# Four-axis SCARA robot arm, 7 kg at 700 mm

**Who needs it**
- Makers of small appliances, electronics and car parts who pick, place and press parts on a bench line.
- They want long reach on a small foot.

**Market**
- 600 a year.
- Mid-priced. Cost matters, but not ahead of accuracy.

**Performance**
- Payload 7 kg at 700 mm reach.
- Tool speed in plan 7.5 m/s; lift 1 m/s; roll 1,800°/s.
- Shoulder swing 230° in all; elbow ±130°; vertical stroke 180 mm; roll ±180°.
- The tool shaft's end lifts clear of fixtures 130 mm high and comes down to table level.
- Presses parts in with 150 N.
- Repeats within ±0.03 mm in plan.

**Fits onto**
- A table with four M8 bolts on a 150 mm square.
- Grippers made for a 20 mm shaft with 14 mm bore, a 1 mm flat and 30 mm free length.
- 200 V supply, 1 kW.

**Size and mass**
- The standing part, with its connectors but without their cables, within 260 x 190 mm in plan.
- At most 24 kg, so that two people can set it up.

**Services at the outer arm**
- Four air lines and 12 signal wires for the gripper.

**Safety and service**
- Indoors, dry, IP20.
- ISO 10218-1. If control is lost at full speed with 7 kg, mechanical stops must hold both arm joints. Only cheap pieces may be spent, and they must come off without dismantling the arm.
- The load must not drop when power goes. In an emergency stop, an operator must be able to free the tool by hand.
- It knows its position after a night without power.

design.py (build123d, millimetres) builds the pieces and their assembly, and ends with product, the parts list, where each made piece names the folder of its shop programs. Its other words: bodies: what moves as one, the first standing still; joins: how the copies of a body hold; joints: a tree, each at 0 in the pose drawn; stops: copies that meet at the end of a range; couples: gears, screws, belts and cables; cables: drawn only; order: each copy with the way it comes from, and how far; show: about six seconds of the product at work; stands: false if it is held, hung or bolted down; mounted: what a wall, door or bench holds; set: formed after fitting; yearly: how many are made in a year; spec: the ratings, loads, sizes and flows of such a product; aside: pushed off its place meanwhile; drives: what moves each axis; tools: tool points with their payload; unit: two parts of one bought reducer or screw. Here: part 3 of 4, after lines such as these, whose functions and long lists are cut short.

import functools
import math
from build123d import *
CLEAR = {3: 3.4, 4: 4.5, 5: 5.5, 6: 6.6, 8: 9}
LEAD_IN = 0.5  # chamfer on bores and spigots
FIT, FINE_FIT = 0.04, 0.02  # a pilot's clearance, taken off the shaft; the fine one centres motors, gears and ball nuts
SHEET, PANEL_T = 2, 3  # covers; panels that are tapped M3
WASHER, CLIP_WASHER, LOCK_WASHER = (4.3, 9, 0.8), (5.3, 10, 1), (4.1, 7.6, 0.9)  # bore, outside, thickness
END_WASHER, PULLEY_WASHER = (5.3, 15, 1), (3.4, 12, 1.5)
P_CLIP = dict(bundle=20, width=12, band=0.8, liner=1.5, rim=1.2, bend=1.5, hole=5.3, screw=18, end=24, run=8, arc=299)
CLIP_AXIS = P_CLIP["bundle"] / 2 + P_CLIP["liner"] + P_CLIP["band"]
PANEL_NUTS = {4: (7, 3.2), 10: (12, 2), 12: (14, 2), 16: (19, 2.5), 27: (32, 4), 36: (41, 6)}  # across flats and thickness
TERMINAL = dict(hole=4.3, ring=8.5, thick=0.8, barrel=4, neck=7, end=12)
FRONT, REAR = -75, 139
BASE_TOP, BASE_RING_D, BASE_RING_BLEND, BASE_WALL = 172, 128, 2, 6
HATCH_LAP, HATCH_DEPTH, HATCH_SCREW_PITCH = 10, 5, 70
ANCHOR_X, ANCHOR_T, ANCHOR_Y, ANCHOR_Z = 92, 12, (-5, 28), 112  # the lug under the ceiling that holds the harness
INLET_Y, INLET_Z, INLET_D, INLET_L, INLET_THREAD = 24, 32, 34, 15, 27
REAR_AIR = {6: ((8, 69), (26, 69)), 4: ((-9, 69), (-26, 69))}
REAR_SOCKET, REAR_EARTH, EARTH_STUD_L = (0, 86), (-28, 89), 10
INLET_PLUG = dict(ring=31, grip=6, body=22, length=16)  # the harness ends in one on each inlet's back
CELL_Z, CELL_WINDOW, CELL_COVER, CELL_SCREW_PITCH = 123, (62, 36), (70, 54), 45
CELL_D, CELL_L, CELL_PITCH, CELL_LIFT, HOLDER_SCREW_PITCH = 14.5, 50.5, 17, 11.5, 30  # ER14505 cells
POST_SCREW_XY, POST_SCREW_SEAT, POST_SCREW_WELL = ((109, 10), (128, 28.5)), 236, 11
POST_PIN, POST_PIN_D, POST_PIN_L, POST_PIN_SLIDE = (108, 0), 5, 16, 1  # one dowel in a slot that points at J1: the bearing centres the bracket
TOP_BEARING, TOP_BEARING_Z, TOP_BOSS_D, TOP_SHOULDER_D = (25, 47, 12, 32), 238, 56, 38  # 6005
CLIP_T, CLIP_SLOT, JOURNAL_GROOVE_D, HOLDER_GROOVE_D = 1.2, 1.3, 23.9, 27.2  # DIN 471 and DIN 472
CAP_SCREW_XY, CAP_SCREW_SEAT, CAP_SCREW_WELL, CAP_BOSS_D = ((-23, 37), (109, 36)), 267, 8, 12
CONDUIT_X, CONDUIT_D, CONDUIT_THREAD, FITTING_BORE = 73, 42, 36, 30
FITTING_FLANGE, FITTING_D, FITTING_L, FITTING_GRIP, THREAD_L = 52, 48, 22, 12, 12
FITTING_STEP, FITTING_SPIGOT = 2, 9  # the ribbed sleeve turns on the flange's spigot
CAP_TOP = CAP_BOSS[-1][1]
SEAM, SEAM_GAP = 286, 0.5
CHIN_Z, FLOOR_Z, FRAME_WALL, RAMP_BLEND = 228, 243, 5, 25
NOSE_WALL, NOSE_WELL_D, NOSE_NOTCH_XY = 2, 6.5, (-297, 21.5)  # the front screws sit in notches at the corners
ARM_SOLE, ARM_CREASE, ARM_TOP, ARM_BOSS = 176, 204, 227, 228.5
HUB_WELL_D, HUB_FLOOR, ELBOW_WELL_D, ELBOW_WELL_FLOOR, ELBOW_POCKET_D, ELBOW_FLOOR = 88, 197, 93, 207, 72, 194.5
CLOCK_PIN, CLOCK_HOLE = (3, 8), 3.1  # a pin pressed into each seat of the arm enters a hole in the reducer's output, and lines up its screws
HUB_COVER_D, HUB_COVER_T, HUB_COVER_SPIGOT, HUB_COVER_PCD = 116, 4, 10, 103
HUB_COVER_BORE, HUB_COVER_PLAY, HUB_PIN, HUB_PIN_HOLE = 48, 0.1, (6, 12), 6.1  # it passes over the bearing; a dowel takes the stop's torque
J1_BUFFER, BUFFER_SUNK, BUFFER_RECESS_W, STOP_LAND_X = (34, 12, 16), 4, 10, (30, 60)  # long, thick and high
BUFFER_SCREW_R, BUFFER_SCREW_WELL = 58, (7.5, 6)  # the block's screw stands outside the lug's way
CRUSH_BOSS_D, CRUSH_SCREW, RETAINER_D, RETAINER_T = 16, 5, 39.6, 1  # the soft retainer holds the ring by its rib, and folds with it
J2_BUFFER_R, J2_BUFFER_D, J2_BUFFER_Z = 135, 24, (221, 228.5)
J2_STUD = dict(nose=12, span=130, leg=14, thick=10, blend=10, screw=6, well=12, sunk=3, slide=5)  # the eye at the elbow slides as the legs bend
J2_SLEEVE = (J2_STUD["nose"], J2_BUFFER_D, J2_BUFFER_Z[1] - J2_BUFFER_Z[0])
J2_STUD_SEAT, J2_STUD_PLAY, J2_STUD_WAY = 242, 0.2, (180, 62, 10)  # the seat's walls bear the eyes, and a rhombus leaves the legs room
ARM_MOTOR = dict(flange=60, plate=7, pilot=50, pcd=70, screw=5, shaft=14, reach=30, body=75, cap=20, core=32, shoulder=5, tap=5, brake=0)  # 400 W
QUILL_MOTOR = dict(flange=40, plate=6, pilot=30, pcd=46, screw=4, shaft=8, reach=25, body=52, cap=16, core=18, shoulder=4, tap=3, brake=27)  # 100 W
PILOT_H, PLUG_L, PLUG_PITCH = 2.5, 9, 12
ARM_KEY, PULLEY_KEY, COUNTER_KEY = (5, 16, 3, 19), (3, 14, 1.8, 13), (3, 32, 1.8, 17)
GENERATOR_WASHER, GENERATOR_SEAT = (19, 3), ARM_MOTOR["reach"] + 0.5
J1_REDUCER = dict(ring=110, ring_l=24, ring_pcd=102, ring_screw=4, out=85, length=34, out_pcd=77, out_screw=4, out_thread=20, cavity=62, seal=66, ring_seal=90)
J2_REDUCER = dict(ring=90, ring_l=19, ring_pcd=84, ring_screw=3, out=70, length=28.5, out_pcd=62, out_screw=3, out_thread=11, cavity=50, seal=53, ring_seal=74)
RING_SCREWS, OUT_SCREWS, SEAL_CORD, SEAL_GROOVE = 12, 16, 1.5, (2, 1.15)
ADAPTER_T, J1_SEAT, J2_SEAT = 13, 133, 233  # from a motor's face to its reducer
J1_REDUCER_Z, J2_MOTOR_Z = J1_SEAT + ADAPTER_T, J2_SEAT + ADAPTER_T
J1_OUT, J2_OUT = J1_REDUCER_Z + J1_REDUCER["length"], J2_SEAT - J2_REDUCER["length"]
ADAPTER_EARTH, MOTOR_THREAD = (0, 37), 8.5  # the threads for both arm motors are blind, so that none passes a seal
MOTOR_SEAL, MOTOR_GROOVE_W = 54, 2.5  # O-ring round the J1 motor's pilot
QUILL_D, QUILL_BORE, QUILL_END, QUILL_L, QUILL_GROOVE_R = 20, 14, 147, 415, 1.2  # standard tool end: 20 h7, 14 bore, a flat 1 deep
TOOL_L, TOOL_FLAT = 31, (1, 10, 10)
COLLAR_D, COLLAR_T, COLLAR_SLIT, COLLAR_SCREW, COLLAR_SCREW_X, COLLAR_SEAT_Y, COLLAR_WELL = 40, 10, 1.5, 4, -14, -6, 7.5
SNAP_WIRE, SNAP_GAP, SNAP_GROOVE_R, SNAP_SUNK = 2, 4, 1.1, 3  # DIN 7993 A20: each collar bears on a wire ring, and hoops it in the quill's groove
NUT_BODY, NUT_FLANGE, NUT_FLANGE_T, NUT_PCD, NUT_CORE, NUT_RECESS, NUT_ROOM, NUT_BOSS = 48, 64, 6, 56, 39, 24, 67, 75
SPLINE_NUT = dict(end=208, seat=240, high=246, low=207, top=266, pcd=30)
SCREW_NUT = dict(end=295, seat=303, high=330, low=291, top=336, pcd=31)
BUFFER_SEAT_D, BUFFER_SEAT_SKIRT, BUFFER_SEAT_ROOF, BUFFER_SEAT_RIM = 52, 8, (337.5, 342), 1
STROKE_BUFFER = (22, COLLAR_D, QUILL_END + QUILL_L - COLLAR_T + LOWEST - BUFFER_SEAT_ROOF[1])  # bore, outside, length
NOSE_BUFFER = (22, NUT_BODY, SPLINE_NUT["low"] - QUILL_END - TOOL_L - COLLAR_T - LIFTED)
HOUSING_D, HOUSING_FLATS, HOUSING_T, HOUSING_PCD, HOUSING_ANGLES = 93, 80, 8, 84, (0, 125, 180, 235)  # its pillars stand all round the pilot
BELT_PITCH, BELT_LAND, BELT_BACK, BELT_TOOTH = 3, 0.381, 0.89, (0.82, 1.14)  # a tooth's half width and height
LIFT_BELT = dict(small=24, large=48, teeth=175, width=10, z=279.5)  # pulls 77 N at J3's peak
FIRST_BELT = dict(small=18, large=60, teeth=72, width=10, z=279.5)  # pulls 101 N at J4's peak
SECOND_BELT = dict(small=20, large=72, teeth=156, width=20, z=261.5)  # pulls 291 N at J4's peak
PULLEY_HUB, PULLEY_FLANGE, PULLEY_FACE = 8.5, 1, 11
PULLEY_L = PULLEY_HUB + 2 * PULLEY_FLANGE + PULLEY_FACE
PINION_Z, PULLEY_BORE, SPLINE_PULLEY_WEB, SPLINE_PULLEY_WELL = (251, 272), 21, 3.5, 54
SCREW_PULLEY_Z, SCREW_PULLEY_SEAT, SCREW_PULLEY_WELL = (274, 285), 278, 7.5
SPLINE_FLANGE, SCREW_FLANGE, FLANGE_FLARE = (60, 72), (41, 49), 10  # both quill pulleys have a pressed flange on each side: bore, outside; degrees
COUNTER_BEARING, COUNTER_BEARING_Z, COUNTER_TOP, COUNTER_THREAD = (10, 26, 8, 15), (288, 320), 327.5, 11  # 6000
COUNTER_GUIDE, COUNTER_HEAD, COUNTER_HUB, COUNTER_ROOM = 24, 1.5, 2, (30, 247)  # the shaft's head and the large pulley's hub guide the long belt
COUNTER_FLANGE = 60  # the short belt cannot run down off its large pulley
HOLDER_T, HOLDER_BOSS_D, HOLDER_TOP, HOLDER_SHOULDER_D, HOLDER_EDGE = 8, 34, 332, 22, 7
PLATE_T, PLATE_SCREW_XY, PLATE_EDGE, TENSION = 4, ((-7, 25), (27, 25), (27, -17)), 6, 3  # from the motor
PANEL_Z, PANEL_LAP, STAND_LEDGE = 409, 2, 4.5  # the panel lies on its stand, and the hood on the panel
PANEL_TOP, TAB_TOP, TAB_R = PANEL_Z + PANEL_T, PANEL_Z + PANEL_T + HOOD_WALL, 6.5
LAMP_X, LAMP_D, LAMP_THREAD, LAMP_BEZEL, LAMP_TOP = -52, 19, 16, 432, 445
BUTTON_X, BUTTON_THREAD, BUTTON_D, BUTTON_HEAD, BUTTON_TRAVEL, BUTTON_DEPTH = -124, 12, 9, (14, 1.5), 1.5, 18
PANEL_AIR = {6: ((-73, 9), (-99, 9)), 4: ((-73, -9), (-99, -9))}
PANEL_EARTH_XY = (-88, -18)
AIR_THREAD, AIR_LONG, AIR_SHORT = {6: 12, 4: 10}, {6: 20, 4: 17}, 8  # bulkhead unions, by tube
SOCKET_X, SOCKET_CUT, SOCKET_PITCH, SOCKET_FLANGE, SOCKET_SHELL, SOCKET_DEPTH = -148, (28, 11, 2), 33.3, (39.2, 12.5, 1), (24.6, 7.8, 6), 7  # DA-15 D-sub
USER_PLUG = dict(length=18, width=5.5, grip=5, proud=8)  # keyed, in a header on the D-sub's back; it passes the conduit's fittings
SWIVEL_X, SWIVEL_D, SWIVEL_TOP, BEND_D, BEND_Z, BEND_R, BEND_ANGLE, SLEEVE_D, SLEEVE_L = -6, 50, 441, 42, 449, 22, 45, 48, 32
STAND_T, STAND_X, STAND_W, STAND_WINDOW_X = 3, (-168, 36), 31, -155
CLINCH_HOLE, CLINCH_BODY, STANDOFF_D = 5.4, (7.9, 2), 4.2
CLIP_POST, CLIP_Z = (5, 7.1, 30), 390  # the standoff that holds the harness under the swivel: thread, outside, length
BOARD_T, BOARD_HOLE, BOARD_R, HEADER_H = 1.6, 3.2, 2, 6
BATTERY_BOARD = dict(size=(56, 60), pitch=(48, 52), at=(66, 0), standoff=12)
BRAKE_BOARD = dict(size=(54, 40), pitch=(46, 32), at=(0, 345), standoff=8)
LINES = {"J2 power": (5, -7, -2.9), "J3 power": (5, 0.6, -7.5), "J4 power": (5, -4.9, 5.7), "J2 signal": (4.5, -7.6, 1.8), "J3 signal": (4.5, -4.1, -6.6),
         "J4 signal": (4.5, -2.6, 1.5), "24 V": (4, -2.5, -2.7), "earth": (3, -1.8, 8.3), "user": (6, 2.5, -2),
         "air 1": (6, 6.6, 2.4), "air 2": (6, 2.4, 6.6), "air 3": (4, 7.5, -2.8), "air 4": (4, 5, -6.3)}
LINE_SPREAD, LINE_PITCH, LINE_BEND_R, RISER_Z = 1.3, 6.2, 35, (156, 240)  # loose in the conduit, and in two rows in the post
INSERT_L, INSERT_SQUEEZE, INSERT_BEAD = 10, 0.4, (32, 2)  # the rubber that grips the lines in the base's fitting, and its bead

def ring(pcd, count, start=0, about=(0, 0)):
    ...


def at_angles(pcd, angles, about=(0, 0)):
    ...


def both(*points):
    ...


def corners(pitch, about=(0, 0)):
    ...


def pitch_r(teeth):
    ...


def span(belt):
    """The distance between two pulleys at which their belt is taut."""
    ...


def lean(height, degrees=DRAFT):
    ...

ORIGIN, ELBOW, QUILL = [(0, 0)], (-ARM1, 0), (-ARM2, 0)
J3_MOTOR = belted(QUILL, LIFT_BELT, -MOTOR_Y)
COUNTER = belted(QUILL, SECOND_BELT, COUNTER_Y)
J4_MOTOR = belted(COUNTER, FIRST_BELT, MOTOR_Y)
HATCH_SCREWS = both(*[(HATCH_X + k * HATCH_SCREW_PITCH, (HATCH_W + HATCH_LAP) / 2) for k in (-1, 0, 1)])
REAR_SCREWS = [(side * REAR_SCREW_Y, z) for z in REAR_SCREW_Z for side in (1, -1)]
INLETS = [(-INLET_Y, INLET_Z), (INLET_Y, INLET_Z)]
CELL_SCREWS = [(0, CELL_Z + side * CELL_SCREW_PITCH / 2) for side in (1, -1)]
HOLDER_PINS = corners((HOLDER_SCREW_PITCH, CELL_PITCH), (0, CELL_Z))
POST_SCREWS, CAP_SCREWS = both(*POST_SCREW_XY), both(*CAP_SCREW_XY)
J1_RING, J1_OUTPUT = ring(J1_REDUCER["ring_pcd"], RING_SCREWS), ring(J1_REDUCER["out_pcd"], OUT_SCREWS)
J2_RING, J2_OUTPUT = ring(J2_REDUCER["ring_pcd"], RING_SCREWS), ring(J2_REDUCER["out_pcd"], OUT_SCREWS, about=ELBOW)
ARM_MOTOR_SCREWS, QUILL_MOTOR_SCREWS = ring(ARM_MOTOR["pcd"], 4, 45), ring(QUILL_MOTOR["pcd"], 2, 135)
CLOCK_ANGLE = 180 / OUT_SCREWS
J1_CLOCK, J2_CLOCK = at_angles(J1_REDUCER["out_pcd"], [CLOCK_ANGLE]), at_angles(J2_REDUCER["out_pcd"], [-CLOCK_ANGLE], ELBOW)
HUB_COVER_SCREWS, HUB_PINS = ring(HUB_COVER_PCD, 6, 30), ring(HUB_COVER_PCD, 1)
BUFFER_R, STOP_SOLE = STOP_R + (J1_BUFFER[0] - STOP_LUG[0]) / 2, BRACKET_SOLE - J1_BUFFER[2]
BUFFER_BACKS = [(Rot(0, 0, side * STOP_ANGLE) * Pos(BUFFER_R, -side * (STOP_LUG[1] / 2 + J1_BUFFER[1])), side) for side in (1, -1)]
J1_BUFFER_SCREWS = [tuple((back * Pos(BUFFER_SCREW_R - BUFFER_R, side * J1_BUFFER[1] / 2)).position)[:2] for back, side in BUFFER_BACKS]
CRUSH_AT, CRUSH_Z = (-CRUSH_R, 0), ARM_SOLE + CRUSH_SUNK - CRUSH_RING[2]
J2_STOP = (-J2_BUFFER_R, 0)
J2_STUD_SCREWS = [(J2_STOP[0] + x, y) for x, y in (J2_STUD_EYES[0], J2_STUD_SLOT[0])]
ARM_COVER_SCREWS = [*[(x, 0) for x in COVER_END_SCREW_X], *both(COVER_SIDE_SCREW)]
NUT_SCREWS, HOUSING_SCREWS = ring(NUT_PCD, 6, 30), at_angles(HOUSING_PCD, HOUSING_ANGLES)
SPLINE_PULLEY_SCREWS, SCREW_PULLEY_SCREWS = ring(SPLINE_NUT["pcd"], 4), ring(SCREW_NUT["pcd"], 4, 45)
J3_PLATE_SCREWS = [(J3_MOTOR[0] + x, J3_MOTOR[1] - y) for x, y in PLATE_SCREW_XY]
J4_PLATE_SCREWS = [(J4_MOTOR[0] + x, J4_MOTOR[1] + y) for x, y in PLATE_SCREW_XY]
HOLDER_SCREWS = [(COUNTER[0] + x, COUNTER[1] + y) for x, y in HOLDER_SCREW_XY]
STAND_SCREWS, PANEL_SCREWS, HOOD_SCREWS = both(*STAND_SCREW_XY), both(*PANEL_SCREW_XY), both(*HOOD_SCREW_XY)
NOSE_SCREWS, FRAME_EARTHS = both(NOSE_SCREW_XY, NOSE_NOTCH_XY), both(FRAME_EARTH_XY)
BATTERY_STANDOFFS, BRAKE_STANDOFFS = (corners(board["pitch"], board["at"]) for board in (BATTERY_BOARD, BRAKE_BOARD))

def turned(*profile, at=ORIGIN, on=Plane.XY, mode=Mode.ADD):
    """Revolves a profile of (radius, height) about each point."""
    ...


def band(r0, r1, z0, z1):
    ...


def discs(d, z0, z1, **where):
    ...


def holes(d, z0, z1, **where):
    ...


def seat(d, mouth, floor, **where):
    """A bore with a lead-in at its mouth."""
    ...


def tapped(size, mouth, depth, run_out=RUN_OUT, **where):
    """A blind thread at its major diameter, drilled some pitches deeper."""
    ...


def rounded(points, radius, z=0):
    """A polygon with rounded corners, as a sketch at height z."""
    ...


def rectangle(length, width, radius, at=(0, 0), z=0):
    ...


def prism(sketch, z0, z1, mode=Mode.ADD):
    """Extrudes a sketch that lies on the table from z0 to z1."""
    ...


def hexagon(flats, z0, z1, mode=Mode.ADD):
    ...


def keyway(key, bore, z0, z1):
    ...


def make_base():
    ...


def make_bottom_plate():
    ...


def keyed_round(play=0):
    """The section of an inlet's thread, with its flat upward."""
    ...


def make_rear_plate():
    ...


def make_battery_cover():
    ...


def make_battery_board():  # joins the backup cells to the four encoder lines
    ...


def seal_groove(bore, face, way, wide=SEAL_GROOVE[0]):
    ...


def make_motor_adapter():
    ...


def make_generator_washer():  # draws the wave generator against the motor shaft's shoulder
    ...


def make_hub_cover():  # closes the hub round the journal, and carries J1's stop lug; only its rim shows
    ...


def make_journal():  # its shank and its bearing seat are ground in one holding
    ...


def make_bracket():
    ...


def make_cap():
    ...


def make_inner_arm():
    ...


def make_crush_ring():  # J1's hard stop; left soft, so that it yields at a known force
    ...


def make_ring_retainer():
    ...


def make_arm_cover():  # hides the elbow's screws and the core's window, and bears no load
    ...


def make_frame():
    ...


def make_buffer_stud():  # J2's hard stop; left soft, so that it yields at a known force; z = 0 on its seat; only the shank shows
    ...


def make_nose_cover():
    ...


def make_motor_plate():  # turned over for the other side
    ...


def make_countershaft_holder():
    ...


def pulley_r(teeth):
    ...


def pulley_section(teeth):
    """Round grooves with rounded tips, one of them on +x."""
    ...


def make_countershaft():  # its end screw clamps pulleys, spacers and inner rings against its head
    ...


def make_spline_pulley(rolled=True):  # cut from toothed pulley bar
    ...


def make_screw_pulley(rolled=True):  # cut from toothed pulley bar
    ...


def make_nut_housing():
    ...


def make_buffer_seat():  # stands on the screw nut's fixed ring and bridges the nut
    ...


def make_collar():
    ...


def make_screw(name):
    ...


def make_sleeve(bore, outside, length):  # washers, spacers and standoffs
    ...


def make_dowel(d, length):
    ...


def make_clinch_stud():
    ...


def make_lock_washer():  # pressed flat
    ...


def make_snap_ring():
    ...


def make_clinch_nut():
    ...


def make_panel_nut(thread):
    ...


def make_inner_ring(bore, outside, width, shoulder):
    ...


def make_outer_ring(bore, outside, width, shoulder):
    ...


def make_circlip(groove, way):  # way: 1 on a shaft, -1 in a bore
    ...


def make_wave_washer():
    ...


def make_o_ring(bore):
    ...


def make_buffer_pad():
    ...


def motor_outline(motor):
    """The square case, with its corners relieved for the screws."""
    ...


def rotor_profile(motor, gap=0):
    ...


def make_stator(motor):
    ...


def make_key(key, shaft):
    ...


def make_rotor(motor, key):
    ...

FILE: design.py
def plugs(motor):
    """The mouths of a motor's encoder and power plugs, each with the way it faces."""
    low, half = -motor["body"] - motor["brake"], motor["flange"] / 2
    if motor is ARM_MOTOR:
        return [((0, side * PLUG_PITCH / 2, low - motor["cap"] - PLUG_L), (0, 0, -1)) for side in (-1, 1)]
    return [((half + 5, side * PLUG_PITCH / 2, low - 5), (0, 0, 1)) for side in (-1, 1)]


def brake_plug():
    return (-QUILL_MOTOR["flange"] / 2 - PLUG_L, 0, -QUILL_MOTOR["body"] - QUILL_MOTOR["brake"] / 2), (-1, 0, 0)


def plug_bodies(mouths):
    for mouth, way in mouths:
        extrude(Plane(mouth, z_dir=way) * rectangle(11, 11, 2), amount=-PLUG_L)
        holes(6, -4, 0, on=Plane(mouth, z_dir=way))


def make_encoder(motor):
    low = -motor["body"] - motor["brake"]
    with BuildPart() as encoder:
        prism(motor_outline(motor), low - motor["cap"], low)
        plug_bodies(plugs(motor))
        turned(*rotor_profile(motor, FIT), (0, PILOT_H), mode=Mode.SUBTRACT)
    return encoder.part


def make_brake():
    body = QUILL_MOTOR["body"]
    with BuildPart() as brake:
        prism(motor_outline(QUILL_MOTOR), -body - QUILL_MOTOR["brake"], -body)
        plug_bodies([brake_plug()])
        turned(*rotor_profile(QUILL_MOTOR, FIT), (0, PILOT_H), mode=Mode.SUBTRACT)
    return brake.part


# ---- Bought: strain wave reducers, with the output toward +z from the input face
def race(r, z, gap=0):
    """The line of a row of rollers or balls between two rings."""
    return (r + gap, z - 3), (r + 3 + gap, z), (r + gap, z + 3)


def make_flexspline(unit):  # with the outer ring of the crossed roller bearing
    outer, out, cup, high = (unit["ring"] - FINE_FIT) / 2, unit["out"] / 2, unit["cavity"] / 2, unit["ring_l"]
    with BuildPart() as housing:
        turned((cup - 0.5, 0), (outer - LEAD_IN, 0), (outer, LEAD_IN), (outer, high), (out + FIT, high), *race(out, high / 2 + 1.5, FIT)[::-1], (out + FIT, 3),
               (cup, 3), (cup, unit["length"] - 1), (cup - 0.5, unit["length"] - 1))
        holes(CLEAR[unit["ring_screw"]], 0, high, at=ring(unit["ring_pcd"], RING_SCREWS))
        seal_groove(unit["ring_seal"], 0, 1)
    return housing.part


def make_circular_spline(unit):  # with the inner ring of the crossed roller bearing
    out, cup, top = (unit["out"] - FINE_FIT) / 2, unit["cavity"] / 2, unit["length"]
    with BuildPart() as output:
        turned((cup + 2, 4), (out, 4), *race(out, unit["ring_l"] / 2 + 1.5), (out, top - LEAD_IN), (out - LEAD_IN, top), (cup + 0.1, top), (cup + 0.1, top - 12), (cup + 2, top - 12))
        tapped(unit["out_screw"], top, -unit["out_thread"], at=ring(unit["out_pcd"], OUT_SCREWS))
        holes(CLOCK_HOLE, top - CLOCK_PIN[1] / 2 - 1, top, at=at_angles(unit["out_pcd"], [CLOCK_ANGLE]))
        seal_groove(unit["seal"], top, -1)
    return output.part


def make_wave_generator(unit):
    bore, cam, top = ARM_MOTOR["shaft"] / 2, unit["cavity"] / 2 - 0.6, unit["length"] - 2
    foot, floor, well = ARM_MOTOR["shoulder"] - ADAPTER_T, GENERATOR_SEAT - ADAPTER_T, GENERATOR_WASHER[0] / 2 + 0.5
    with BuildPart() as generator:
        turned((bore + LEAD_IN, foot), (well + 3, foot), (well + 3, top - 9), (cam, top - 9), (cam, top), (well, top), (well, floor), (bore + FIT / 4, floor), (bore + FIT / 4, foot + LEAD_IN))
        keyway(ARM_KEY, 2 * bore, foot, floor)
    return generator.part


# ---- Bought: ball screw spline, belts and small pulleys
def make_quill():  # its helical raceway belongs to the bought unit, like the teeth of the reducers
    deep, length, start = TOOL_FLAT
    with BuildPart() as quill:
        discs(QUILL_D, 0, QUILL_L)
        holes(QUILL_BORE, 0, QUILL_L)
        chamfer(quill.edges().filter_by(GeomType.CIRCLE), LEAD_IN)
        holes(2 * QUILL_GROOVE_R, TOOL_L + COLLAR_T, QUILL_L, at=both((0, QUILL_D / 2)))
        with Locations((0, 0, TOOL_L + SNAP_SUNK), (0, 0, QUILL_L - SNAP_SUNK)):
            Torus((QUILL_D - SNAP_WIRE) / 2 + SNAP_GROOVE_R, SNAP_GROOVE_R, mode=Mode.SUBTRACT)
        prism(rectangle(2 * deep, QUILL_D, 0, (-QUILL_D / 2, 0)), start, start + length, Mode.SUBTRACT)
        turned((0, QUILL_D / 2 - 2 * deep), (2 * deep, QUILL_D / 2), (0, QUILL_D / 2), at=[(0, start + length / 2)], on=Plane.YZ, mode=Mode.SUBTRACT)  # dimple
    return quill.part


def nut_races(nut, gap):
    """The two rows of the support bearing; heights count from the flange's seat."""
    return [p for z in (nut["end"] + 6, nut["high"] - 6) for p in race(NUT_CORE / 2, z - nut["seat"], gap)]


def make_nut_ring(nut):
    end, high, body = nut["end"] - nut["seat"], nut["high"] - nut["seat"], (NUT_BODY - FINE_FIT) / 2
    with BuildPart() as outer:
        turned((NUT_CORE / 2 + FIT, end), (body - LEAD_IN, end), (body, end + LEAD_IN), (body, high), (NUT_CORE / 2 + FIT, high), *nut_races(nut, FIT)[::-1])
        turned(*band(body, NUT_FLANGE / 2, 0, NUT_FLANGE_T))
        holes(CLEAR[4], 0, NUT_FLANGE_T, at=NUT_SCREWS)
    return outer.part


def make_nut(nut):
    low, top, core = nut["low"] - nut["seat"], nut["top"] - nut["seat"], (NUT_CORE - FIT) / 2
    with BuildPart() as inner:
        turned((0, low), (core, low), *nut_races(nut, -FIT / 2), (core, top), (0, top))
        seat(QUILL_D + FIT, top, low)
        if nut is SPLINE_NUT:  # two rows of balls run in the quill's grooves
            discs(2 * QUILL_GROOVE_R - FIT, low + 4, top - 4, at=both((0, QUILL_D / 2)))
            tapped(4, top, -8, at=SPLINE_PULLEY_SCREWS)
        else:
            seat(NUT_RECESS, low, low + 2.5)
            tapped(4, low, 8, at=SCREW_PULLEY_SCREWS)
    return inner.part


def make_motor_pulley(teeth):  # hub on z = 0, a groove and the keyway toward +x
    face, guide, bore = PULLEY_HUB + PULLEY_FLANGE, 2 * pulley_r(teeth) + 4, QUILL_MOTOR["shaft"]
    with BuildPart() as pulley:
        prism(pulley_section(teeth), face, face + PULLEY_FACE)
        discs(guide, PULLEY_HUB, face)
        discs(guide, face + PULLEY_FACE, PULLEY_L)
        discs(2 * bore, 0, PULLEY_HUB)
        holes(bore + FINE_FIT, 0, PULLEY_L)
        keyway(PULLEY_KEY, bore, 0, PULLEY_L)
    return pulley.part


def make_pulley_flange(bore, outside, teeth):  # z = 0 toward the belt; beyond the teeth it leans away
    knee, rim = pulley_r(teeth), outside / 2
    rise = lean(rim - knee, FLANGE_FLARE)
    with BuildPart() as flange:
        turned((bore / 2, 0), (knee, 0), (rim, rise), (rim, rise + PULLEY_FLANGE), (knee, PULLEY_FLANGE), (bore / 2, PULLEY_FLANGE))
    return flange.part


def make_counter_pulley(teeth, face, hub=0):  # the large one has a hub and a lower flange
    with BuildPart() as pulley:
        prism(pulley_section(teeth), hub, hub + face)
        if hub:
            discs(COUNTER_GUIDE, 0, hub)
            discs(COUNTER_FLANGE, hub - PULLEY_FLANGE, hub)
        holes(COUNTER_BEARING[0] + FINE_FIT, 0, hub + face)
        keyway(COUNTER_KEY, COUNTER_BEARING[0], 0, hub + face)
    return pulley.part


def make_belt(belt, phase):  # the large pulley at the origin, the small one on +x
    large, small, centres = pitch_r(belt["large"]), pitch_r(belt["small"]), span(belt)
    tilt = math.asin((large - small) / centres)
    wrap, run, loop = large * (math.pi / 2 + tilt), centres * math.cos(tilt), belt["teeth"] * BELT_PITCH

    def point(s, h):
        """s along the pitch line from behind the large pulley, and h outside it."""
        s = (s + loop / 2) % loop - loop / 2
        side, s = -math.copysign(1, s), abs(s)
        if s < wrap:
            return -(large + h) * math.cos(s / large), side * (large + h) * math.sin(s / large)
        if s < wrap + run:
            return (large + h) * math.sin(tilt) + (s - wrap) * math.cos(tilt), side * ((large + h) * math.cos(tilt) - (s - wrap) * math.sin(tilt))
        return centres + (small + h) * math.cos((loop / 2 - s) / small), side * (small + h) * math.sin((loop / 2 - s) / small)

    (half, high), roots = BELT_TOOTH, [phase + k * BELT_PITCH for k in range(belt["teeth"])]
    teeth = [[point(s + u, -BELT_LAND - depth) for u, depth in ((-half, 0), (0, high), (half, 0))] for s in roots]
    back = [point(s, BELT_BACK) for s in (-wrap, 0, wrap, wrap + run, loop / 2, -wrap - run)]
    with BuildPart() as strap:
        with BuildLine() as outside:
            ThreePointArc(*back[:3])
            Line(back[2], back[3])
            ThreePointArc(*back[3:])
            Line(back[5], back[0])
        toothed = Wire([edge for a, b in zip(teeth, teeth[1:] + teeth[:1]) for edge in (Edge.make_three_point_arc(*a), Edge.make_line(a[2], b[0]))])
        prism(Face(outside.wire(), [toothed]), -belt["width"] / 2, belt["width"] / 2)
    return strap.part


# ---- Bought: conduit fittings and what stands in the panels, with z = 0 on the face that bears
def fitting_spigot(gap=0):
    r = FITTING_BORE / 2 + 2 + gap
    return (0, FITTING_STEP), (r, FITTING_STEP), *race(r, (FITTING_STEP + FITTING_SPIGOT) / 2), (r, FITTING_SPIGOT + gap), (0, FITTING_SPIGOT + gap)


def make_conduit_fitting():
    bead = INSERT_L / 2 - THREAD_L
    with BuildPart() as fitting:
        discs(CONDUIT_THREAD, -THREAD_L, 0)
        discs(FITTING_FLANGE, 0, FITTING_STEP)
        turned(*fitting_spigot())
        holes(FITTING_BORE, -THREAD_L, FITTING_SPIGOT)
        holes(INSERT_BEAD[0], bead - INSERT_BEAD[1] / 2, bead + INSERT_BEAD[1] / 2)
    return fitting.part


def make_conduit_sleeve():
    with BuildPart() as sleeve:
        discs(FITTING_D, FITTING_STEP + 0.1, FITTING_L)
        chamfer(sleeve.edges().sort_by(Axis.Z)[-1], 1)
        holes(3, 5, FITTING_L, at=ring(FITTING_D + 1.4, 18))
        turned(*fitting_spigot(0.1), mode=Mode.SUBTRACT)
        holes(FITTING_BORE, FITTING_STEP, FITTING_L)
        seat(CONDUIT_D + 0.4, FITTING_L, FITTING_L - FITTING_GRIP)
    return sleeve.part


def make_insert():  # slit to each hole, so that the lines go in with their plugs on
    with BuildPart() as insert:
        discs(FITTING_BORE + INSERT_SQUEEZE, -INSERT_L / 2, INSERT_L / 2)
        discs(INSERT_BEAD[0], -INSERT_BEAD[1] / 2, INSERT_BEAD[1] / 2)
        for d, out, side in LINES.values():
            holes(d - INSERT_SQUEEZE, -INSERT_L / 2, INSERT_L / 2, at=[(LINE_SPREAD * out, LINE_SPREAD * side)])
    return insert.part


def make_clip_band():  # the bundle runs along y, and the screw is toward +x
    thick, end, width = P_CLIP["band"], P_CLIP["end"], P_CLIP["width"]
    loop, bend, upper = CLIP_AXIS - thick / 2, P_CLIP["bend"] + thick / 2, 1.5 * thick + 0.02
    fall = math.asin((CLIP_AXIS - upper - bend) / (loop + bend))
    knee, angle = (loop + bend) * math.cos(fall), math.degrees(fall)
    with BuildPart() as strap:
        with BuildLine(Plane.XZ) as path:
            Line((end, thick / 2), (0, thick / 2))
            CenterArc((0, CLIP_AXIS), loop, -90, -270 - angle)
            CenterArc((knee, upper + bend), bend, 180 - angle, 90 + angle)
            Line((knee, upper), (end, upper))
        with BuildSketch(Plane((end, 0, thick / 2), x_dir=(0, 1, 0), z_dir=(-1, 0, 0))):
            Rectangle(width, thick)
        sweep(path=path.line)
        holes(P_CLIP["hole"], 0, 3 * thick, at=[(P_CLIP["screw"], 0)])
    return strap.part


def make_clip_liner():
    thick, width, inside_t = P_CLIP["band"], P_CLIP["width"], P_CLIP["liner"]
    with BuildPart() as liner:
        with BuildSketch(Plane.YZ) as channel:  # it grips the band's edges
            Rectangle(width + 2 * P_CLIP["rim"], thick + inside_t, align=(Align.CENTER, Align.MIN))
            Rectangle(width + 0.1, thick + 0.03, align=(Align.CENTER, Align.MIN), mode=Mode.SUBTRACT)
        extrude(amount=P_CLIP["run"])
        revolve(channel.sketch, axis=Axis((0, 0, CLIP_AXIS), (0, 1, 0)), revolution_arc=P_CLIP["arc"])
    return liner.part


def swivel_spigot(gap=0):
    r, top = FITTING_BORE / 2 + 3 + gap, SWIVEL_TOP - PANEL_TOP
    return (0, top - 18 - gap), (r, top - 18 - gap), *race(r, top - 9), (r, top)


def make_swivel_base():
    r, top = SWIVEL_D / 2, SWIVEL_TOP - PANEL_TOP
    with BuildPart() as base:
        turned((0, -THREAD_L), (CONDUIT_THREAD / 2, -THREAD_L), (CONDUIT_THREAD / 2, 0), (r - 1, 0), (r - 1, top - 8), (r, top - 7), (r, top - 1), (r - 1, top), (0, top))
        turned(*swivel_spigot(0.1), (0, top), mode=Mode.SUBTRACT)
        holes(FITTING_BORE, -THREAD_L, top)
    return base.part


def make_swivel_elbow():
    top, start, sleeve = SWIVEL_TOP - PANEL_TOP + 0.1, BEND_Z - PANEL_TOP, SLEEVE_D / 2
    hinge = Axis((BEND_R, 0, start), (0, 1, 0))
    mouth = Plane(Pos(BEND_R, 0, start) * Rot(0, BEND_ANGLE, 0) * Pos(-BEND_R, 0, 0))
    with BuildPart() as elbow:
        turned(*swivel_spigot()[:-1], (FITTING_BORE / 2 + 3, top), (BEND_D / 2, top), (BEND_D / 2, start), (0, start))
        holes(FITTING_BORE, 0, start)
        with BuildSketch(Plane.XY.offset(start)):
            Circle(BEND_D / 2)
            Circle(FITTING_BORE / 2, mode=Mode.SUBTRACT)
        revolve(axis=hinge, revolution_arc=BEND_ANGLE)
        turned((FITTING_BORE / 2, 0), (FITTING_FLANGE / 2, 0), (FITTING_FLANGE / 2, 4), (sleeve - 1, 5), (sleeve - 1, 8), (sleeve + 1, 9), (sleeve + 1, 12), (sleeve, 13),
               (sleeve, SLEEVE_L - 2), (sleeve - 1.5, SLEEVE_L), (FITTING_BORE / 2, SLEEVE_L), on=mouth)
        seat(CONDUIT_D + 0.4, SLEEVE_L, SLEEVE_L - FITTING_GRIP, on=mouth)
    return elbow.part


def make_lamp():
    with BuildPart() as lamp:
        discs(LAMP_THREAD, -THREAD_L, 0)
        discs(LAMP_D, 0, LAMP_BEZEL - PANEL_TOP)
        holes(LAMP_D - 4, 10, LAMP_BEZEL - PANEL_TOP)
    return lamp.part


def make_lamp_lens():
    with BuildPart() as lens:
        discs(LAMP_D - 2, LAMP_BEZEL - PANEL_TOP, LAMP_TOP - PANEL_TOP)
        fillet(lens.edges().sort_by(Axis.Z)[-1], 8)
        discs(LAMP_D - 4, 10, LAMP_BEZEL - PANEL_TOP)
    return lens.part


def make_button_body():
    head, high = BUTTON_HEAD
    with BuildPart() as body:
        turned((0, -BUTTON_DEPTH), (BUTTON_THREAD / 2 - 1, -BUTTON_DEPTH), (BUTTON_THREAD / 2 - 1, -THREAD_L), (BUTTON_THREAD / 2, -THREAD_L), (BUTTON_THREAD / 2, 0),
               (head / 2, 0), (head / 2, high / 2), (head / 2 - 0.8, high), (0, high))
        holes(BUTTON_D + 0.2, -1.1 - BUTTON_TRAVEL, high)
    return body.part


def make_button():
    with BuildPart() as button:
        discs(BUTTON_D, -1, BUTTON_HEAD[1] + 2)
        fillet(button.edges().sort_by(Axis.Z)[-1], 0.5)
    return button.part


def make_air_union(tube):
    thread, length = AIR_THREAD[tube], AIR_LONG[tube]
    with BuildPart() as union:
        hexagon(PANEL_NUTS[thread][0], 3 - AIR_SHORT, 0)
        discs(thread, 0, length - 3)
        discs(tube + 2, -AIR_SHORT, length)
        discs(thread - 1, length - 1.5, length)  # release rings
        discs(thread - 1, -AIR_SHORT, 1.5 - AIR_SHORT)
        holes(tube, -AIR_SHORT, length)
    return union.part


def user_plug_plan(tight=0):
    with BuildSketch() as outline:
        Rectangle(USER_PLUG["length"] + tight, USER_PLUG["width"] + tight)
        with Locations((0, USER_PLUG["width"] / 2)):  # key
            Rectangle(3, 2)
    return outline.sketch


def make_user_plug():
    with BuildPart() as plug:
        prism(user_plug_plan(FIT), -SOCKET_DEPTH - USER_PLUG["proud"], USER_PLUG["grip"] - SOCKET_DEPTH)
    return plug.part


def make_socket():
    (length, width, thick), (long, wide, high) = SOCKET_FLANGE, SOCKET_SHELL
    with BuildPart() as socket:
        prism(rectangle(length, width, 1), 0, thick)
        prism(rounded([(-long / 2, wide / 2), (1.4 - long / 2, -wide / 2), (long / 2 - 1.4, -wide / 2), (long / 2, wide / 2)], 2.5), thick, high)
        prism(rectangle(SOCKET_CUT[0] - 0.6, SOCKET_CUT[1] - 0.6, SOCKET_CUT[2]), -SOCKET_DEPTH, 0)
        prism(user_plug_plan(), -SOCKET_DEPTH, USER_PLUG["grip"] - SOCKET_DEPTH, Mode.SUBTRACT)
        holes(3.1, 0, thick, at=[(side * SOCKET_PITCH / 2, 0) for side in (1, -1)])
        holes(1.1, thick, high, at=[(1.37 * k, 1.42 * (-1) ** (k + 1)) for k in range(-7, 8)])
    return socket.part


def make_jack_post():
    with BuildPart() as post:
        hexagon(4.75, 0, 5)
        discs(3, -5, 0)
        holes(2.8, 1, 5)
    return post.part


def make_inlet(key):
    with BuildPart() as inlet:
        discs(INLET_D, 0, INLET_L)
        fillet(inlet.edges().sort_by(Axis.Z)[-1], 4)
        prism(keyed_round(), -THREAD_L - PANEL_T, 0)
        holes(INLET_D - 12, 8, INLET_L)
        prism(rectangle(3, 3, 0, (0, key * (INLET_D / 2 - 6))), 8, INLET_L, Mode.SUBTRACT)  # keyway
    return inlet.part


def make_inlet_plug():  # z = 0 on the inlet's back; its ring draws it on the inlet's thread, and its keyed contacts are left out
    with BuildPart() as plug:
        discs(INLET_PLUG["ring"], -2, INLET_PLUG["grip"])
        discs(INLET_PLUG["body"], -INLET_PLUG["length"], 0)
        holes(INLET_THREAD, 0, INLET_PLUG["grip"])
    return plug.part


def make_cell():  # along x
    with BuildPart() as cell:
        discs(CELL_D, -CELL_L / 2, CELL_L / 2 - 1.3, on=Plane.YZ)
        discs(4.5, 0, CELL_L / 2, on=Plane.YZ)
    return cell.part


def make_cell_holder():
    with BuildPart() as holder:
        prism(rectangle(CELL_L + 7, CELL_D + 2, 2), 0, CELL_LIFT + 2.5)
        holes(CELL_D, -CELL_L / 2, CELL_L / 2, at=[(0, CELL_LIFT)], on=Plane.YZ)
        pins = [(side * HOLDER_SCREW_PITCH / 2, 0) for side in (1, -1)]
        holes(CLEAR[3], 0, SHEET, at=pins)
        holes(6.5, SHEET, CELL_LIFT, at=pins)
    return holder.part


def make_terminal():  # the wire leaves toward +x
    barrel, axis = TERMINAL["barrel"], dict(at=[(0, TERMINAL["barrel"] / 2)], on=Plane.YZ)
    with BuildPart() as terminal:
        discs(TERMINAL["ring"], 0, TERMINAL["thick"])
        prism(rectangle(TERMINAL["neck"] + 1, barrel - 0.6, 0, ((TERMINAL["neck"] + 1) / 2, 0)), 0, TERMINAL["thick"])
        discs(barrel, TERMINAL["neck"], TERMINAL["end"], **axis)
        holes(barrel - 2 * TERMINAL["thick"], TERMINAL["neck"], TERMINAL["end"], **axis)
        holes(TERMINAL["hole"], 0, TERMINAL["thick"])
    return terminal.part


# ---- Places
UP, DOWN, HOME = Rot(0, 0, 0), Rot(180, 0, 0), Location()
OUTER = Pos(*ELBOW)
BACK = Plane.YZ.offset(REAR).location  # the base's rear face, as (y, z) and outward
LEG = Plane.YZ.offset(STAND_X[0]).location  # the front leg of the panel stand


def put(points, z, way=UP, on=HOME):
    return [on * Pos(x, y, z) * way for x, y in points]


def lay(belt, large, small, turn=0):
    """A belt's place and phase on its large pulley, and the turn of the small pulley that meshes with it."""
    heading = math.degrees(math.atan2(small[1] - large[1], small[0] - large[0]))
    phase = math.radians(turn - heading - 180) * pitch_r(belt["large"]) % BELT_PITCH
    ahead = (phase - belt["teeth"] * BELT_PITCH / 2) % BELT_PITCH
    return OUTER * Pos(*large, belt["z"]) * Rot(0, 0, heading), phase, heading + math.degrees(ahead / pitch_r(belt["small"]))


LIFT_PLACE, LIFT_PHASE, J3_TURN = lay(LIFT_BELT, QUILL, J3_MOTOR)
SECOND_PLACE, SECOND_PHASE, COUNTER_TURN = lay(SECOND_BELT, QUILL, COUNTER)
FIRST_PLACE, FIRST_PHASE, J4_TURN = lay(FIRST_BELT, COUNTER, J4_MOTOR, COUNTER_TURN)
J1_DRIVE, J2_DRIVE = Pos(0, 0, J1_SEAT), OUTER * Pos(0, 0, J2_MOTOR_Z) * DOWN
ARM_DRIVES = (J1_DRIVE, J2_DRIVE)
J1_GEAR, J2_GEAR = (drive * Pos(0, 0, ADAPTER_T) for drive in ARM_DRIVES)
J3_DRIVE, J4_DRIVE = put((J3_MOTOR, J4_MOTOR), SEAM + PLATE_T, DOWN, OUTER)
J3_SHAFT, J4_SHAFT = J3_DRIVE * Rot(0, 0, -J3_TURN), J4_DRIVE * Rot(0, 0, -J4_TURN)
PULLEY_END = QUILL_MOTOR["shoulder"] + PULLEY_L
QUILL_SHAFTS = (J3_SHAFT, J4_SHAFT)
J3_PULLEY, J4_PULLEY = (shaft * Pos(0, 0, PULLEY_END) * DOWN for shaft in QUILL_SHAFTS)
COUNTER_AXIS, QUILL_AXIS = OUTER * Pos(*COUNTER) * Rot(0, 0, COUNTER_TURN), OUTER * Pos(*QUILL)
COLLARS = [QUILL_AXIS * Pos(0, 0, QUILL_END + TOOL_L + COLLAR_T) * DOWN, QUILL_AXIS * Pos(0, 0, QUILL_END + QUILL_L - COLLAR_T)]
SEAL_SUNK = SEAL_GROOVE[1] - SEAL_CORD / 2
TOP_BEARING_END, COUNTER_BEARING_END = TOP_BEARING_Z + TOP_BEARING[2], COUNTER_BEARING_Z[1] + COUNTER_BEARING[2]
J1_BUFFERS = [back * Pos(0, side * J1_BUFFER[1] / 2, STOP_SOLE) for back, side in BUFFER_BACKS]
SPLINE_FLANGES, SCREW_FLANGES = ([QUILL_AXIS * Pos(0, 0, z) * way for z, way in zip(faces, (DOWN, UP))] for faces in (PINION_Z, SCREW_PULLEY_Z))
CLOCK_PINS = put(J1_CLOCK, J1_OUT - CLOCK_PIN[1] / 2) + put(J2_CLOCK, J2_OUT - CLOCK_PIN[1] / 2)
BASE_EARTH = J1_DRIVE * Pos(*ADAPTER_EARTH) * Rot(0, 0, -10) * DOWN
ARM_EARTHS = put(FRAME_EARTHS, SEAM, Rot(0, 0, 180), OUTER)
PLATE_EARTH, PANEL_EARTH = BACK * Pos(*REAR_EARTH) * Rot(0, 0, -60) * DOWN, OUTER * Pos(*PANEL_EARTH_XY, PANEL_Z) * DOWN
EARTHS, ON_TERMINAL, ON_LOCK_WASHER = [BASE_EARTH, *ARM_EARTHS, PLATE_EARTH, PANEL_EARTH], Pos(0, 0, TERMINAL["thick"]), Pos(0, 0, TERMINAL["thick"] + LOCK_WASHER[2])
CLIP_X = STAND_X[1] - CLIP_POST[2]
CLIPS = [Plane.YZ.offset(ANCHOR_X).location * Pos(0, ANCHOR_Z), OUTER * Plane.YZ.offset(CLIP_X).location * Pos(0, CLIP_Z) * DOWN]
CLIP_EYES = [clip * Pos(P_CLIP["screw"], 0, 2 * P_CLIP["band"] + 0.02) for clip in CLIPS]
BATTERY_PLACE = Pos(*BATTERY_BOARD["at"], HATCH_DEPTH - SHEET + BATTERY_BOARD["standoff"])
BRAKE_PLACE = OUTER * LEG * Pos(*BRAKE_BOARD["at"], BRAKE_BOARD["standoff"])
CELL_PLACES = put([(0, CELL_Z + side * CELL_PITCH / 2) for side in (-1, 1)], PANEL_T, DOWN, BACK)
UNIONS = {tube: put(PANEL_AIR[tube], PANEL_Z, UP, OUTER) + put(REAR_AIR[tube], PANEL_T, DOWN, BACK) for tube in AIR_THREAD}
SOCKETS = put([(SOCKET_X, 0)], PANEL_TOP, Rot(0, 0, 90), OUTER) + put([REAR_SOCKET], PANEL_T, UP, BACK)
LAMP, BUTTON, SWIVEL = put(((LAMP_X, 0), (BUTTON_X, 0), (SWIVEL_X, 0)), PANEL_TOP, UP, OUTER)
UNDER_PANEL, ON_INLET = Pos(0, 0, -PANEL_T) * DOWN, Pos(0, 0, -THREAD_L - PANEL_T)
FITTING, (POWER_INLET, SIGNAL_INLET) = Pos(CONDUIT_X, 0, CAP_TOP), put(INLETS, PANEL_T, UP, BACK)
WASHER_SEATS = (put(J3_PLATE_SCREWS + J4_PLATE_SCREWS, SEAM + PLATE_T, UP, OUTER), put(HOLDER_SCREWS, SEAM + HOLDER_T, UP, OUTER), put(STAND_SCREWS, SEAM + STAND_T, UP, OUTER))
ON_WASHER = Pos(0, 0, WASHER[2])

# Each kind of screw: its standard, and where it goes. Those in the drives, stops and collars go in with medium thread locker.
SCREWS = {
    "Arm motor screw": ("ISO4762 M5x14", [p for drive in ARM_DRIVES for p in put(ARM_MOTOR_SCREWS, -ARM_MOTOR["plate"], DOWN, drive)]),

    "Generator screw": ("ISO4762 M5x12", [drive * Pos(0, 0, GENERATOR_SEAT + GENERATOR_WASHER[1]) for drive in ARM_DRIVES]),
    "J1 ring screw": ("ISO4762 M4x45", put(J1_RING, J1_REDUCER["ring_l"], UP, J1_GEAR)),
    "J1 output screw": ("ISO4762 M4x35", put(J1_OUTPUT, HUB_FLOOR)),
    "J2 ring screw": ("ISO4762 M3x25", put(J2_RING, J2_REDUCER["ring_l"], UP, J2_GEAR)),
    "J2 output screw": ("ISO4762 M3x20", put(J2_OUTPUT, ELBOW_FLOOR, DOWN)),
    "Hub cover screw": ("ISO10642 M4x12", put(HUB_COVER_SCREWS, ARM_BOSS + HUB_COVER_T)),
    "J1 buffer screw": ("ISO4762 M4x16", put(J1_BUFFER_SCREWS, STOP_SOLE + BUFFER_SCREW_WELL[1], DOWN)),
    "Crush ring screw": ("ISO7380 M5x12", put([CRUSH_AT], ARM_SOLE - RETAINER_T, DOWN)),
    "J2 stud screw": ("ISO7380 M6x16", put(J2_STUD_SCREWS, J2_STUD_SEAT - J2_STUD["thick"] + J2_STUD["sunk"], DOWN, OUTER)),
    "Post screw": ("ISO4762 M6x75", put(POST_SCREWS, POST_SCREW_SEAT)),
    "Cap screw": ("ISO4762 M4x16", put(CAP_SCREWS, CAP_SCREW_SEAT)),
    "Arm cover screw": ("ISO7380 M4x10", put(ARM_COVER_SCREWS, ARM_SOLE - SHEET, DOWN)),
    "Bottom plate screw": ("ISO7380 M4x10", put(HATCH_SCREWS, HATCH_DEPTH - SHEET, DOWN)),
    "Rear plate screw": ("ISO7380 M4x10", put(REAR_SCREWS, PANEL_T, UP, BACK)),
    "Battery cover screw": ("ISO7380 M3x6", put(CELL_SCREWS, 2 * PANEL_T, UP, BACK)),
    "Cell holder screw": ("ISO7380 M3x5", put(HOLDER_PINS, PANEL_T - SHEET, DOWN, BACK)),
    "Board screw": ("ISO7380 M3x6", [p for board, place in ((BATTERY_BOARD, BATTERY_PLACE), (BRAKE_BOARD, BRAKE_PLACE)) for p in put(corners(board["pitch"]), BOARD_T, UP, place)]),
    "Earth screw": ("ISO7380 M4x8", [place * ON_LOCK_WASHER for place in EARTHS[:3]]),
    "Clip screw": ("ISO7380 M5x12", [eye * Pos(0, 0, CLIP_WASHER[2]) for eye in CLIP_EYES]),
    "Nut screw": ("ISO7380 M4x16", [p for nut in (SPLINE_NUT, SCREW_NUT) for p in put(NUT_SCREWS, nut["seat"] + NUT_FLANGE_T, UP, QUILL_AXIS)]),
    "Spline pulley screw": ("ISO7380 M4x10", put(SPLINE_PULLEY_SCREWS, SPLINE_NUT["top"] + SPLINE_PULLEY_WEB, UP, QUILL_AXIS)),
    "Screw pulley screw": ("ISO4762 M4x20", put(SCREW_PULLEY_SCREWS, SCREW_PULLEY_SEAT, DOWN, QUILL_AXIS)),
    "Housing screw": ("ISO4762 M4x16", put(HOUSING_SCREWS, SEAM + HOUSING_T, UP, QUILL_AXIS)),
    "Quill motor screw": ("ISO4762 M4x10", put(QUILL_MOTOR_SCREWS, -QUILL_MOTOR["plate"], DOWN, J3_DRIVE) + put(QUILL_MOTOR_SCREWS, QUILL_MOTOR["plate"], UP, J4_DRIVE * DOWN)),
    "Motor plate screw": ("ISO4762 M4x12", [place * ON_WASHER for place in WASHER_SEATS[0]]),
    "Holder screw": ("ISO4762 M4x16", [place * ON_WASHER for place in WASHER_SEATS[1]]),
    "Stand screw": ("ISO4762 M4x12", [place * ON_WASHER for place in WASHER_SEATS[2]]),
    "Countershaft screw": ("ISO7380 M5x10", [COUNTER_AXIS * Pos(0, 0, COUNTER_BEARING_END + END_WASHER[2])]),
    "Pulley screw": ("ISO7380 M3x6", [shaft * Pos(0, 0, PULLEY_END + PULLEY_WASHER[2]) for shaft in QUILL_SHAFTS]),
    "Collar screw": ("ISO4762 M4x16", [collar * Pos(COLLAR_SCREW_X, COLLAR_SEAT_Y, COLLAR_T / 2) * Rot(90, 0, 0) for collar in COLLARS]),
    "Nose screw": ("ISO4762 M3x8", put(NOSE_SCREWS, CHIN_Z - NOSE_WALL, DOWN, OUTER)),
    "Panel screw": ("ISO7380 M4x10", put(PANEL_SCREWS, PANEL_TOP, UP, OUTER)),
    "Hood screw": ("ISO7380 M4x12", put(HOOD_SCREWS, TAB_TOP, UP, OUTER)),
}


def screws(name):
    standard, places = SCREWS[name]
    return [place * make_screw(standard) for place in places]


if __name__ == "__main__":
    arm_stator, arm_rotor, arm_encoder, key = make_stator(ARM_MOTOR), make_rotor(ARM_MOTOR, ARM_KEY), make_encoder(ARM_MOTOR), make_key(ARM_KEY, ARM_MOTOR["shaft"])
    quill_stator, quill_rotor, quill_encoder, brake = make_stator(QUILL_MOTOR), make_rotor(QUILL_MOTOR, PULLEY_KEY), make_encoder(QUILL_MOTOR), make_brake()
    generator_washer, motor_plate, collar, snap_ring, pulley_key = make_generator_washer(), make_motor_plate(), make_collar(), make_snap_ring(), make_key(PULLEY_KEY, QUILL_MOTOR["shaft"])
    clinch_nut, clinch_stud, lock_washer, clip_band, clip_liner = make_clinch_nut(), make_clinch_stud(), make_lock_washer(), make_clip_band(), make_clip_liner()
    inner_ring, outer_ring, socket, jack_post = make_inner_ring(*COUNTER_BEARING), make_outer_ring(*COUNTER_BEARING), make_socket(), make_jack_post()
    large_union, small_union, inlet_plug = make_air_union(6), make_air_union(4), make_inlet_plug()
    spline_flange, screw_flange = make_pulley_flange(*SPLINE_FLANGE, SECOND_BELT["large"]), make_pulley_flange(*SCREW_FLANGE, LIFT_BELT["large"])
    cell, cell_holder, terminal, user_plug, buffer_pad = make_cell(), make_cell_holder(), make_terminal(), make_user_plug(), make_buffer_pad()
    assembly = Compound(children=[
        HOME * make_base(),  # Base-1
        Pos(0, 0, HATCH_DEPTH - SHEET) * make_bottom_plate(),  # Bottom plate-1
        *[place * make_sleeve(3, STANDOFF_D, BATTERY_BOARD["standoff"]) for place in put(BATTERY_STANDOFFS, HATCH_DEPTH - SHEET)],  # Long standoff
        BATTERY_PLACE * make_battery_board(),  # Battery board-1
        BACK * make_rear_plate(),  # Rear plate-1
        POWER_INLET * make_inlet(1),  # Power inlet-1
        SIGNAL_INLET * make_inlet(-1),  # Signal inlet-1
        POWER_INLET * UNDER_PANEL * make_panel_nut(INLET_THREAD),  # Power inlet nut-1
        SIGNAL_INLET * UNDER_PANEL * make_panel_nut(INLET_THREAD),  # Signal inlet nut-1
        POWER_INLET * ON_INLET * inlet_plug,  # Power plug-1
        SIGNAL_INLET * ON_INLET * inlet_plug,  # Signal plug-1
        BACK * Pos(0, 0, PANEL_T) * make_battery_cover(),  # Battery cover-1
        *[place * cell_holder for place in CELL_PLACES],  # Cell holder
        *[place * Pos(0, 0, CELL_LIFT) * cell for place in CELL_PLACES],  # Cell
        *[place * terminal for place in EARTHS],  # Earth terminal
        *[place * ON_TERMINAL * lock_washer for place in EARTHS],  # Lock washer
        *[place * Pos(0, 0, -PANEL_T) * clinch_stud for place in EARTHS[3:]],  # Earth stud
        *[place * ON_LOCK_WASHER * make_panel_nut(4) for place in EARTHS[3:]],  # Earth nut
        *[place * clip_band for place in CLIPS],  # Harness clip
        *[place * clip_liner for place in CLIPS],  # Harness clip liner
        *[eye * make_sleeve(*CLIP_WASHER) for eye in CLIP_EYES],  # Clip washer
        J1_DRIVE * make_motor_adapter(),  # Motor adapter-1
        J1_DRIVE * Pos(0, 0, SEAL_SUNK) * make_o_ring(MOTOR_SEAL),  # Motor O-ring-1
        *[drive * arm_stator for drive in ARM_DRIVES],  # Arm motor stator
        *[drive * arm_rotor for drive in ARM_DRIVES],  # Arm motor rotor
        *[drive * arm_encoder for drive in ARM_DRIVES],  # Arm motor encoder
        *[drive * key for drive in ARM_DRIVES],  # Key
        *[drive * Pos(0, 0, GENERATOR_SEAT) * generator_washer for drive in ARM_DRIVES],  # Generator washer
        J1_GEAR * make_flexspline(J1_REDUCER),  # J1 flexspline-1
        J1_GEAR * make_circular_spline(J1_REDUCER),  # J1 circular spline-1
        J1_GEAR * make_wave_generator(J1_REDUCER),  # J1 wave generator-1
        J1_GEAR * Pos(0, 0, SEAL_SUNK) * make_o_ring(J1_REDUCER["ring_seal"]),  # J1 flange O-ring-1
        J1_GEAR * Pos(0, 0, J1_REDUCER["length"] - SEAL_SUNK) * make_o_ring(J1_REDUCER["seal"]),  # J1 O-ring-1
        HOME * make_inner_arm(),  # Inner arm-1
        Pos(0, 0, ARM_SOLE - SHEET) * make_arm_cover(),  # Arm cover-1
        Pos(*CRUSH_AT, CRUSH_Z) * make_crush_ring(),  # J1 crush ring-1
        Pos(*CRUSH_AT, ARM_SOLE - RETAINER_T) * make_ring_retainer(),  # Crush ring retainer-1
        *[place * make_dowel(*CLOCK_PIN) for place in CLOCK_PINS],  # Clocking pin
        Pos(0, 0, ARM_BOSS) * make_hub_cover(),  # Hub cover-1
        Pos(*HUB_PINS[0], ARM_BOSS + HUB_COVER_T - HUB_PIN[1]) * make_dowel(*HUB_PIN),  # Hub dowel-1
        Pos(0, 0, ARM_BOSS) * make_journal(),  # Journal-1
        *[place * buffer_pad for place in J1_BUFFERS],  # J1 buffer
        Pos(0, 0, TOP_BEARING_Z) * make_inner_ring(*TOP_BEARING),  # Shoulder bearing inner ring-1
        Pos(0, 0, TOP_BEARING_Z) * make_outer_ring(*TOP_BEARING),  # Shoulder bearing outer ring-1
        Pos(0, 0, TOP_BEARING_END) * make_circlip(JOURNAL_GROOVE_D, 1),  # Shaft circlip-1
        Pos(0, 0, TOP_BEARING_END) * make_wave_washer(),  # Wave washer-1
        Pos(*POST_PIN, BASE_TOP - POST_PIN_L / 2) * make_dowel(POST_PIN_D, POST_PIN_L),  # Dowel-1
        HOME * make_bracket(),  # Bracket-1
        HOME * make_cap(),  # Cap-1
        FITTING * make_conduit_fitting(),  # Conduit fitting-1
        FITTING * make_conduit_sleeve(),  # Conduit sleeve-1
        FITTING * Pos(0, 0, INSERT_L / 2 - THREAD_L) * make_insert(),  # Strain relief-1
        J2_GEAR * make_flexspline(J2_REDUCER),  # J2 flexspline-1
        J2_GEAR * make_circular_spline(J2_REDUCER),  # J2 circular spline-1
        J2_GEAR * make_wave_generator(J2_REDUCER),  # J2 wave generator-1
        J2_GEAR * Pos(0, 0, SEAL_SUNK) * make_o_ring(J2_REDUCER["ring_seal"]),  # J2 flange O-ring-1
        J2_GEAR * Pos(0, 0, J2_REDUCER["length"] - SEAL_SUNK) * make_o_ring(J2_REDUCER["seal"]),  # J2 O-ring-1
        OUTER * make_frame(),  # Outer arm frame-1
        OUTER * Pos(*J2_STOP, J2_BUFFER_Z[0]) * make_sleeve(*J2_SLEEVE),  # J2 buffer-1
        OUTER * Pos(*J2_STOP, J2_STUD_SEAT) * make_buffer_stud(),  # J2 buffer stud-1
        OUTER * make_nose_cover(),  # Nose cover-1
        QUILL_AXIS * Pos(0, 0, QUILL_END) * make_quill(),  # Quill-1
        *[place * collar for place in COLLARS],  # Collar
        *[place * Pos(0, 0, COLLAR_T - SNAP_SUNK) * snap_ring for place in COLLARS],  # Snap ring
        QUILL_AXIS * Pos(0, 0, SPLINE_NUT["seat"]) * make_nut_ring(SPLINE_NUT),  # Spline nut ring-1
        QUILL_AXIS * Pos(0, 0, SPLINE_NUT["seat"]) * make_nut(SPLINE_NUT),  # Spline nut-1
        QUILL_AXIS * Pos(0, 0, SPLINE_NUT["low"]) * DOWN * make_sleeve(*NOSE_BUFFER),  # Nose buffer-1
        QUILL_AXIS * Pos(0, 0, PINION_Z[0]) * make_spline_pulley(),  # Spline pulley-1
        *[place * spline_flange for place in SPLINE_FLANGES],  # Spline pulley flange
        QUILL_AXIS * Pos(0, 0, SEAM) * make_nut_housing(),  # Nut housing-1
        QUILL_AXIS * Pos(0, 0, SCREW_NUT["seat"]) * make_nut_ring(SCREW_NUT),  # Screw nut ring-1
        QUILL_AXIS * Pos(0, 0, SCREW_NUT["seat"]) * make_nut(SCREW_NUT),  # Screw nut-1
        QUILL_AXIS * Pos(0, 0, SCREW_NUT["high"]) * make_buffer_seat(),  # Buffer seat-1
        QUILL_AXIS * Pos(0, 0, BUFFER_SEAT_ROOF[1]) * make_sleeve(*STROKE_BUFFER),  # Stroke buffer-1
        QUILL_AXIS * Pos(0, 0, SCREW_PULLEY_Z[0]) * make_screw_pulley(),  # Screw pulley-1
        *[place * screw_flange for place in SCREW_FLANGES],  # Screw pulley flange
        *[place * motor_plate for place in (J3_DRIVE, J4_DRIVE * Pos(0, 0, PLATE_T) * DOWN)],  # Motor plate
        J3_DRIVE * quill_stator,  # J3 motor stator-1
        J3_SHAFT * quill_rotor,  # J3 motor rotor-1
        J3_DRIVE * brake,  # J3 motor brake-1
        J3_DRIVE * quill_encoder,  # J3 motor encoder-1
        J3_PULLEY * make_motor_pulley(LIFT_BELT["small"]),  # J3 pulley-1
        LIFT_PLACE * make_belt(LIFT_BELT, LIFT_PHASE),  # J3 belt-1
        J4_DRIVE * quill_stator,  # J4 motor stator-1
        J4_SHAFT * quill_rotor,  # J4 motor rotor-1
        J4_DRIVE * brake,  # J4 motor brake-1
        J4_DRIVE * quill_encoder,  # J4 motor encoder-1
        J4_PULLEY * make_motor_pulley(FIRST_BELT["small"]),  # J4 pulley-1
        *[shaft * pulley_key for shaft in QUILL_SHAFTS],  # Pulley key
        *[shaft * Pos(0, 0, PULLEY_END) * make_sleeve(*PULLEY_WASHER) for shaft in QUILL_SHAFTS],  # Pulley washer
        FIRST_PLACE * make_belt(FIRST_BELT, FIRST_PHASE),  # J4 short belt-1
        SECOND_PLACE * make_belt(SECOND_BELT, SECOND_PHASE),  # J4 long belt-1
        OUTER * Pos(*COUNTER, SEAM) * make_countershaft_holder(),  # Countershaft holder-1
        COUNTER_AXIS * Pos(0, 0, PINION_Z[0]) * make_countershaft(),  # Countershaft-1
        COUNTER_AXIS * Pos(0, 0, PINION_Z[0]) * make_key(COUNTER_KEY, COUNTER_BEARING[0]),  # Countershaft key-1
        COUNTER_AXIS * Pos(0, 0, PINION_Z[0]) * make_counter_pulley(SECOND_BELT["small"], PINION_Z[1] - PINION_Z[0]),  # Pinion-1
        COUNTER_AXIS * Pos(0, 0, PINION_Z[1]) * make_counter_pulley(FIRST_BELT["large"], PULLEY_FACE, COUNTER_HUB),  # Countershaft pulley-1
        *[COUNTER_AXIS * Pos(0, 0, z) * inner_ring for z in COUNTER_BEARING_Z],  # Countershaft bearing inner ring
        *[COUNTER_AXIS * Pos(0, 0, z) * outer_ring for z in COUNTER_BEARING_Z],  # Countershaft bearing outer ring
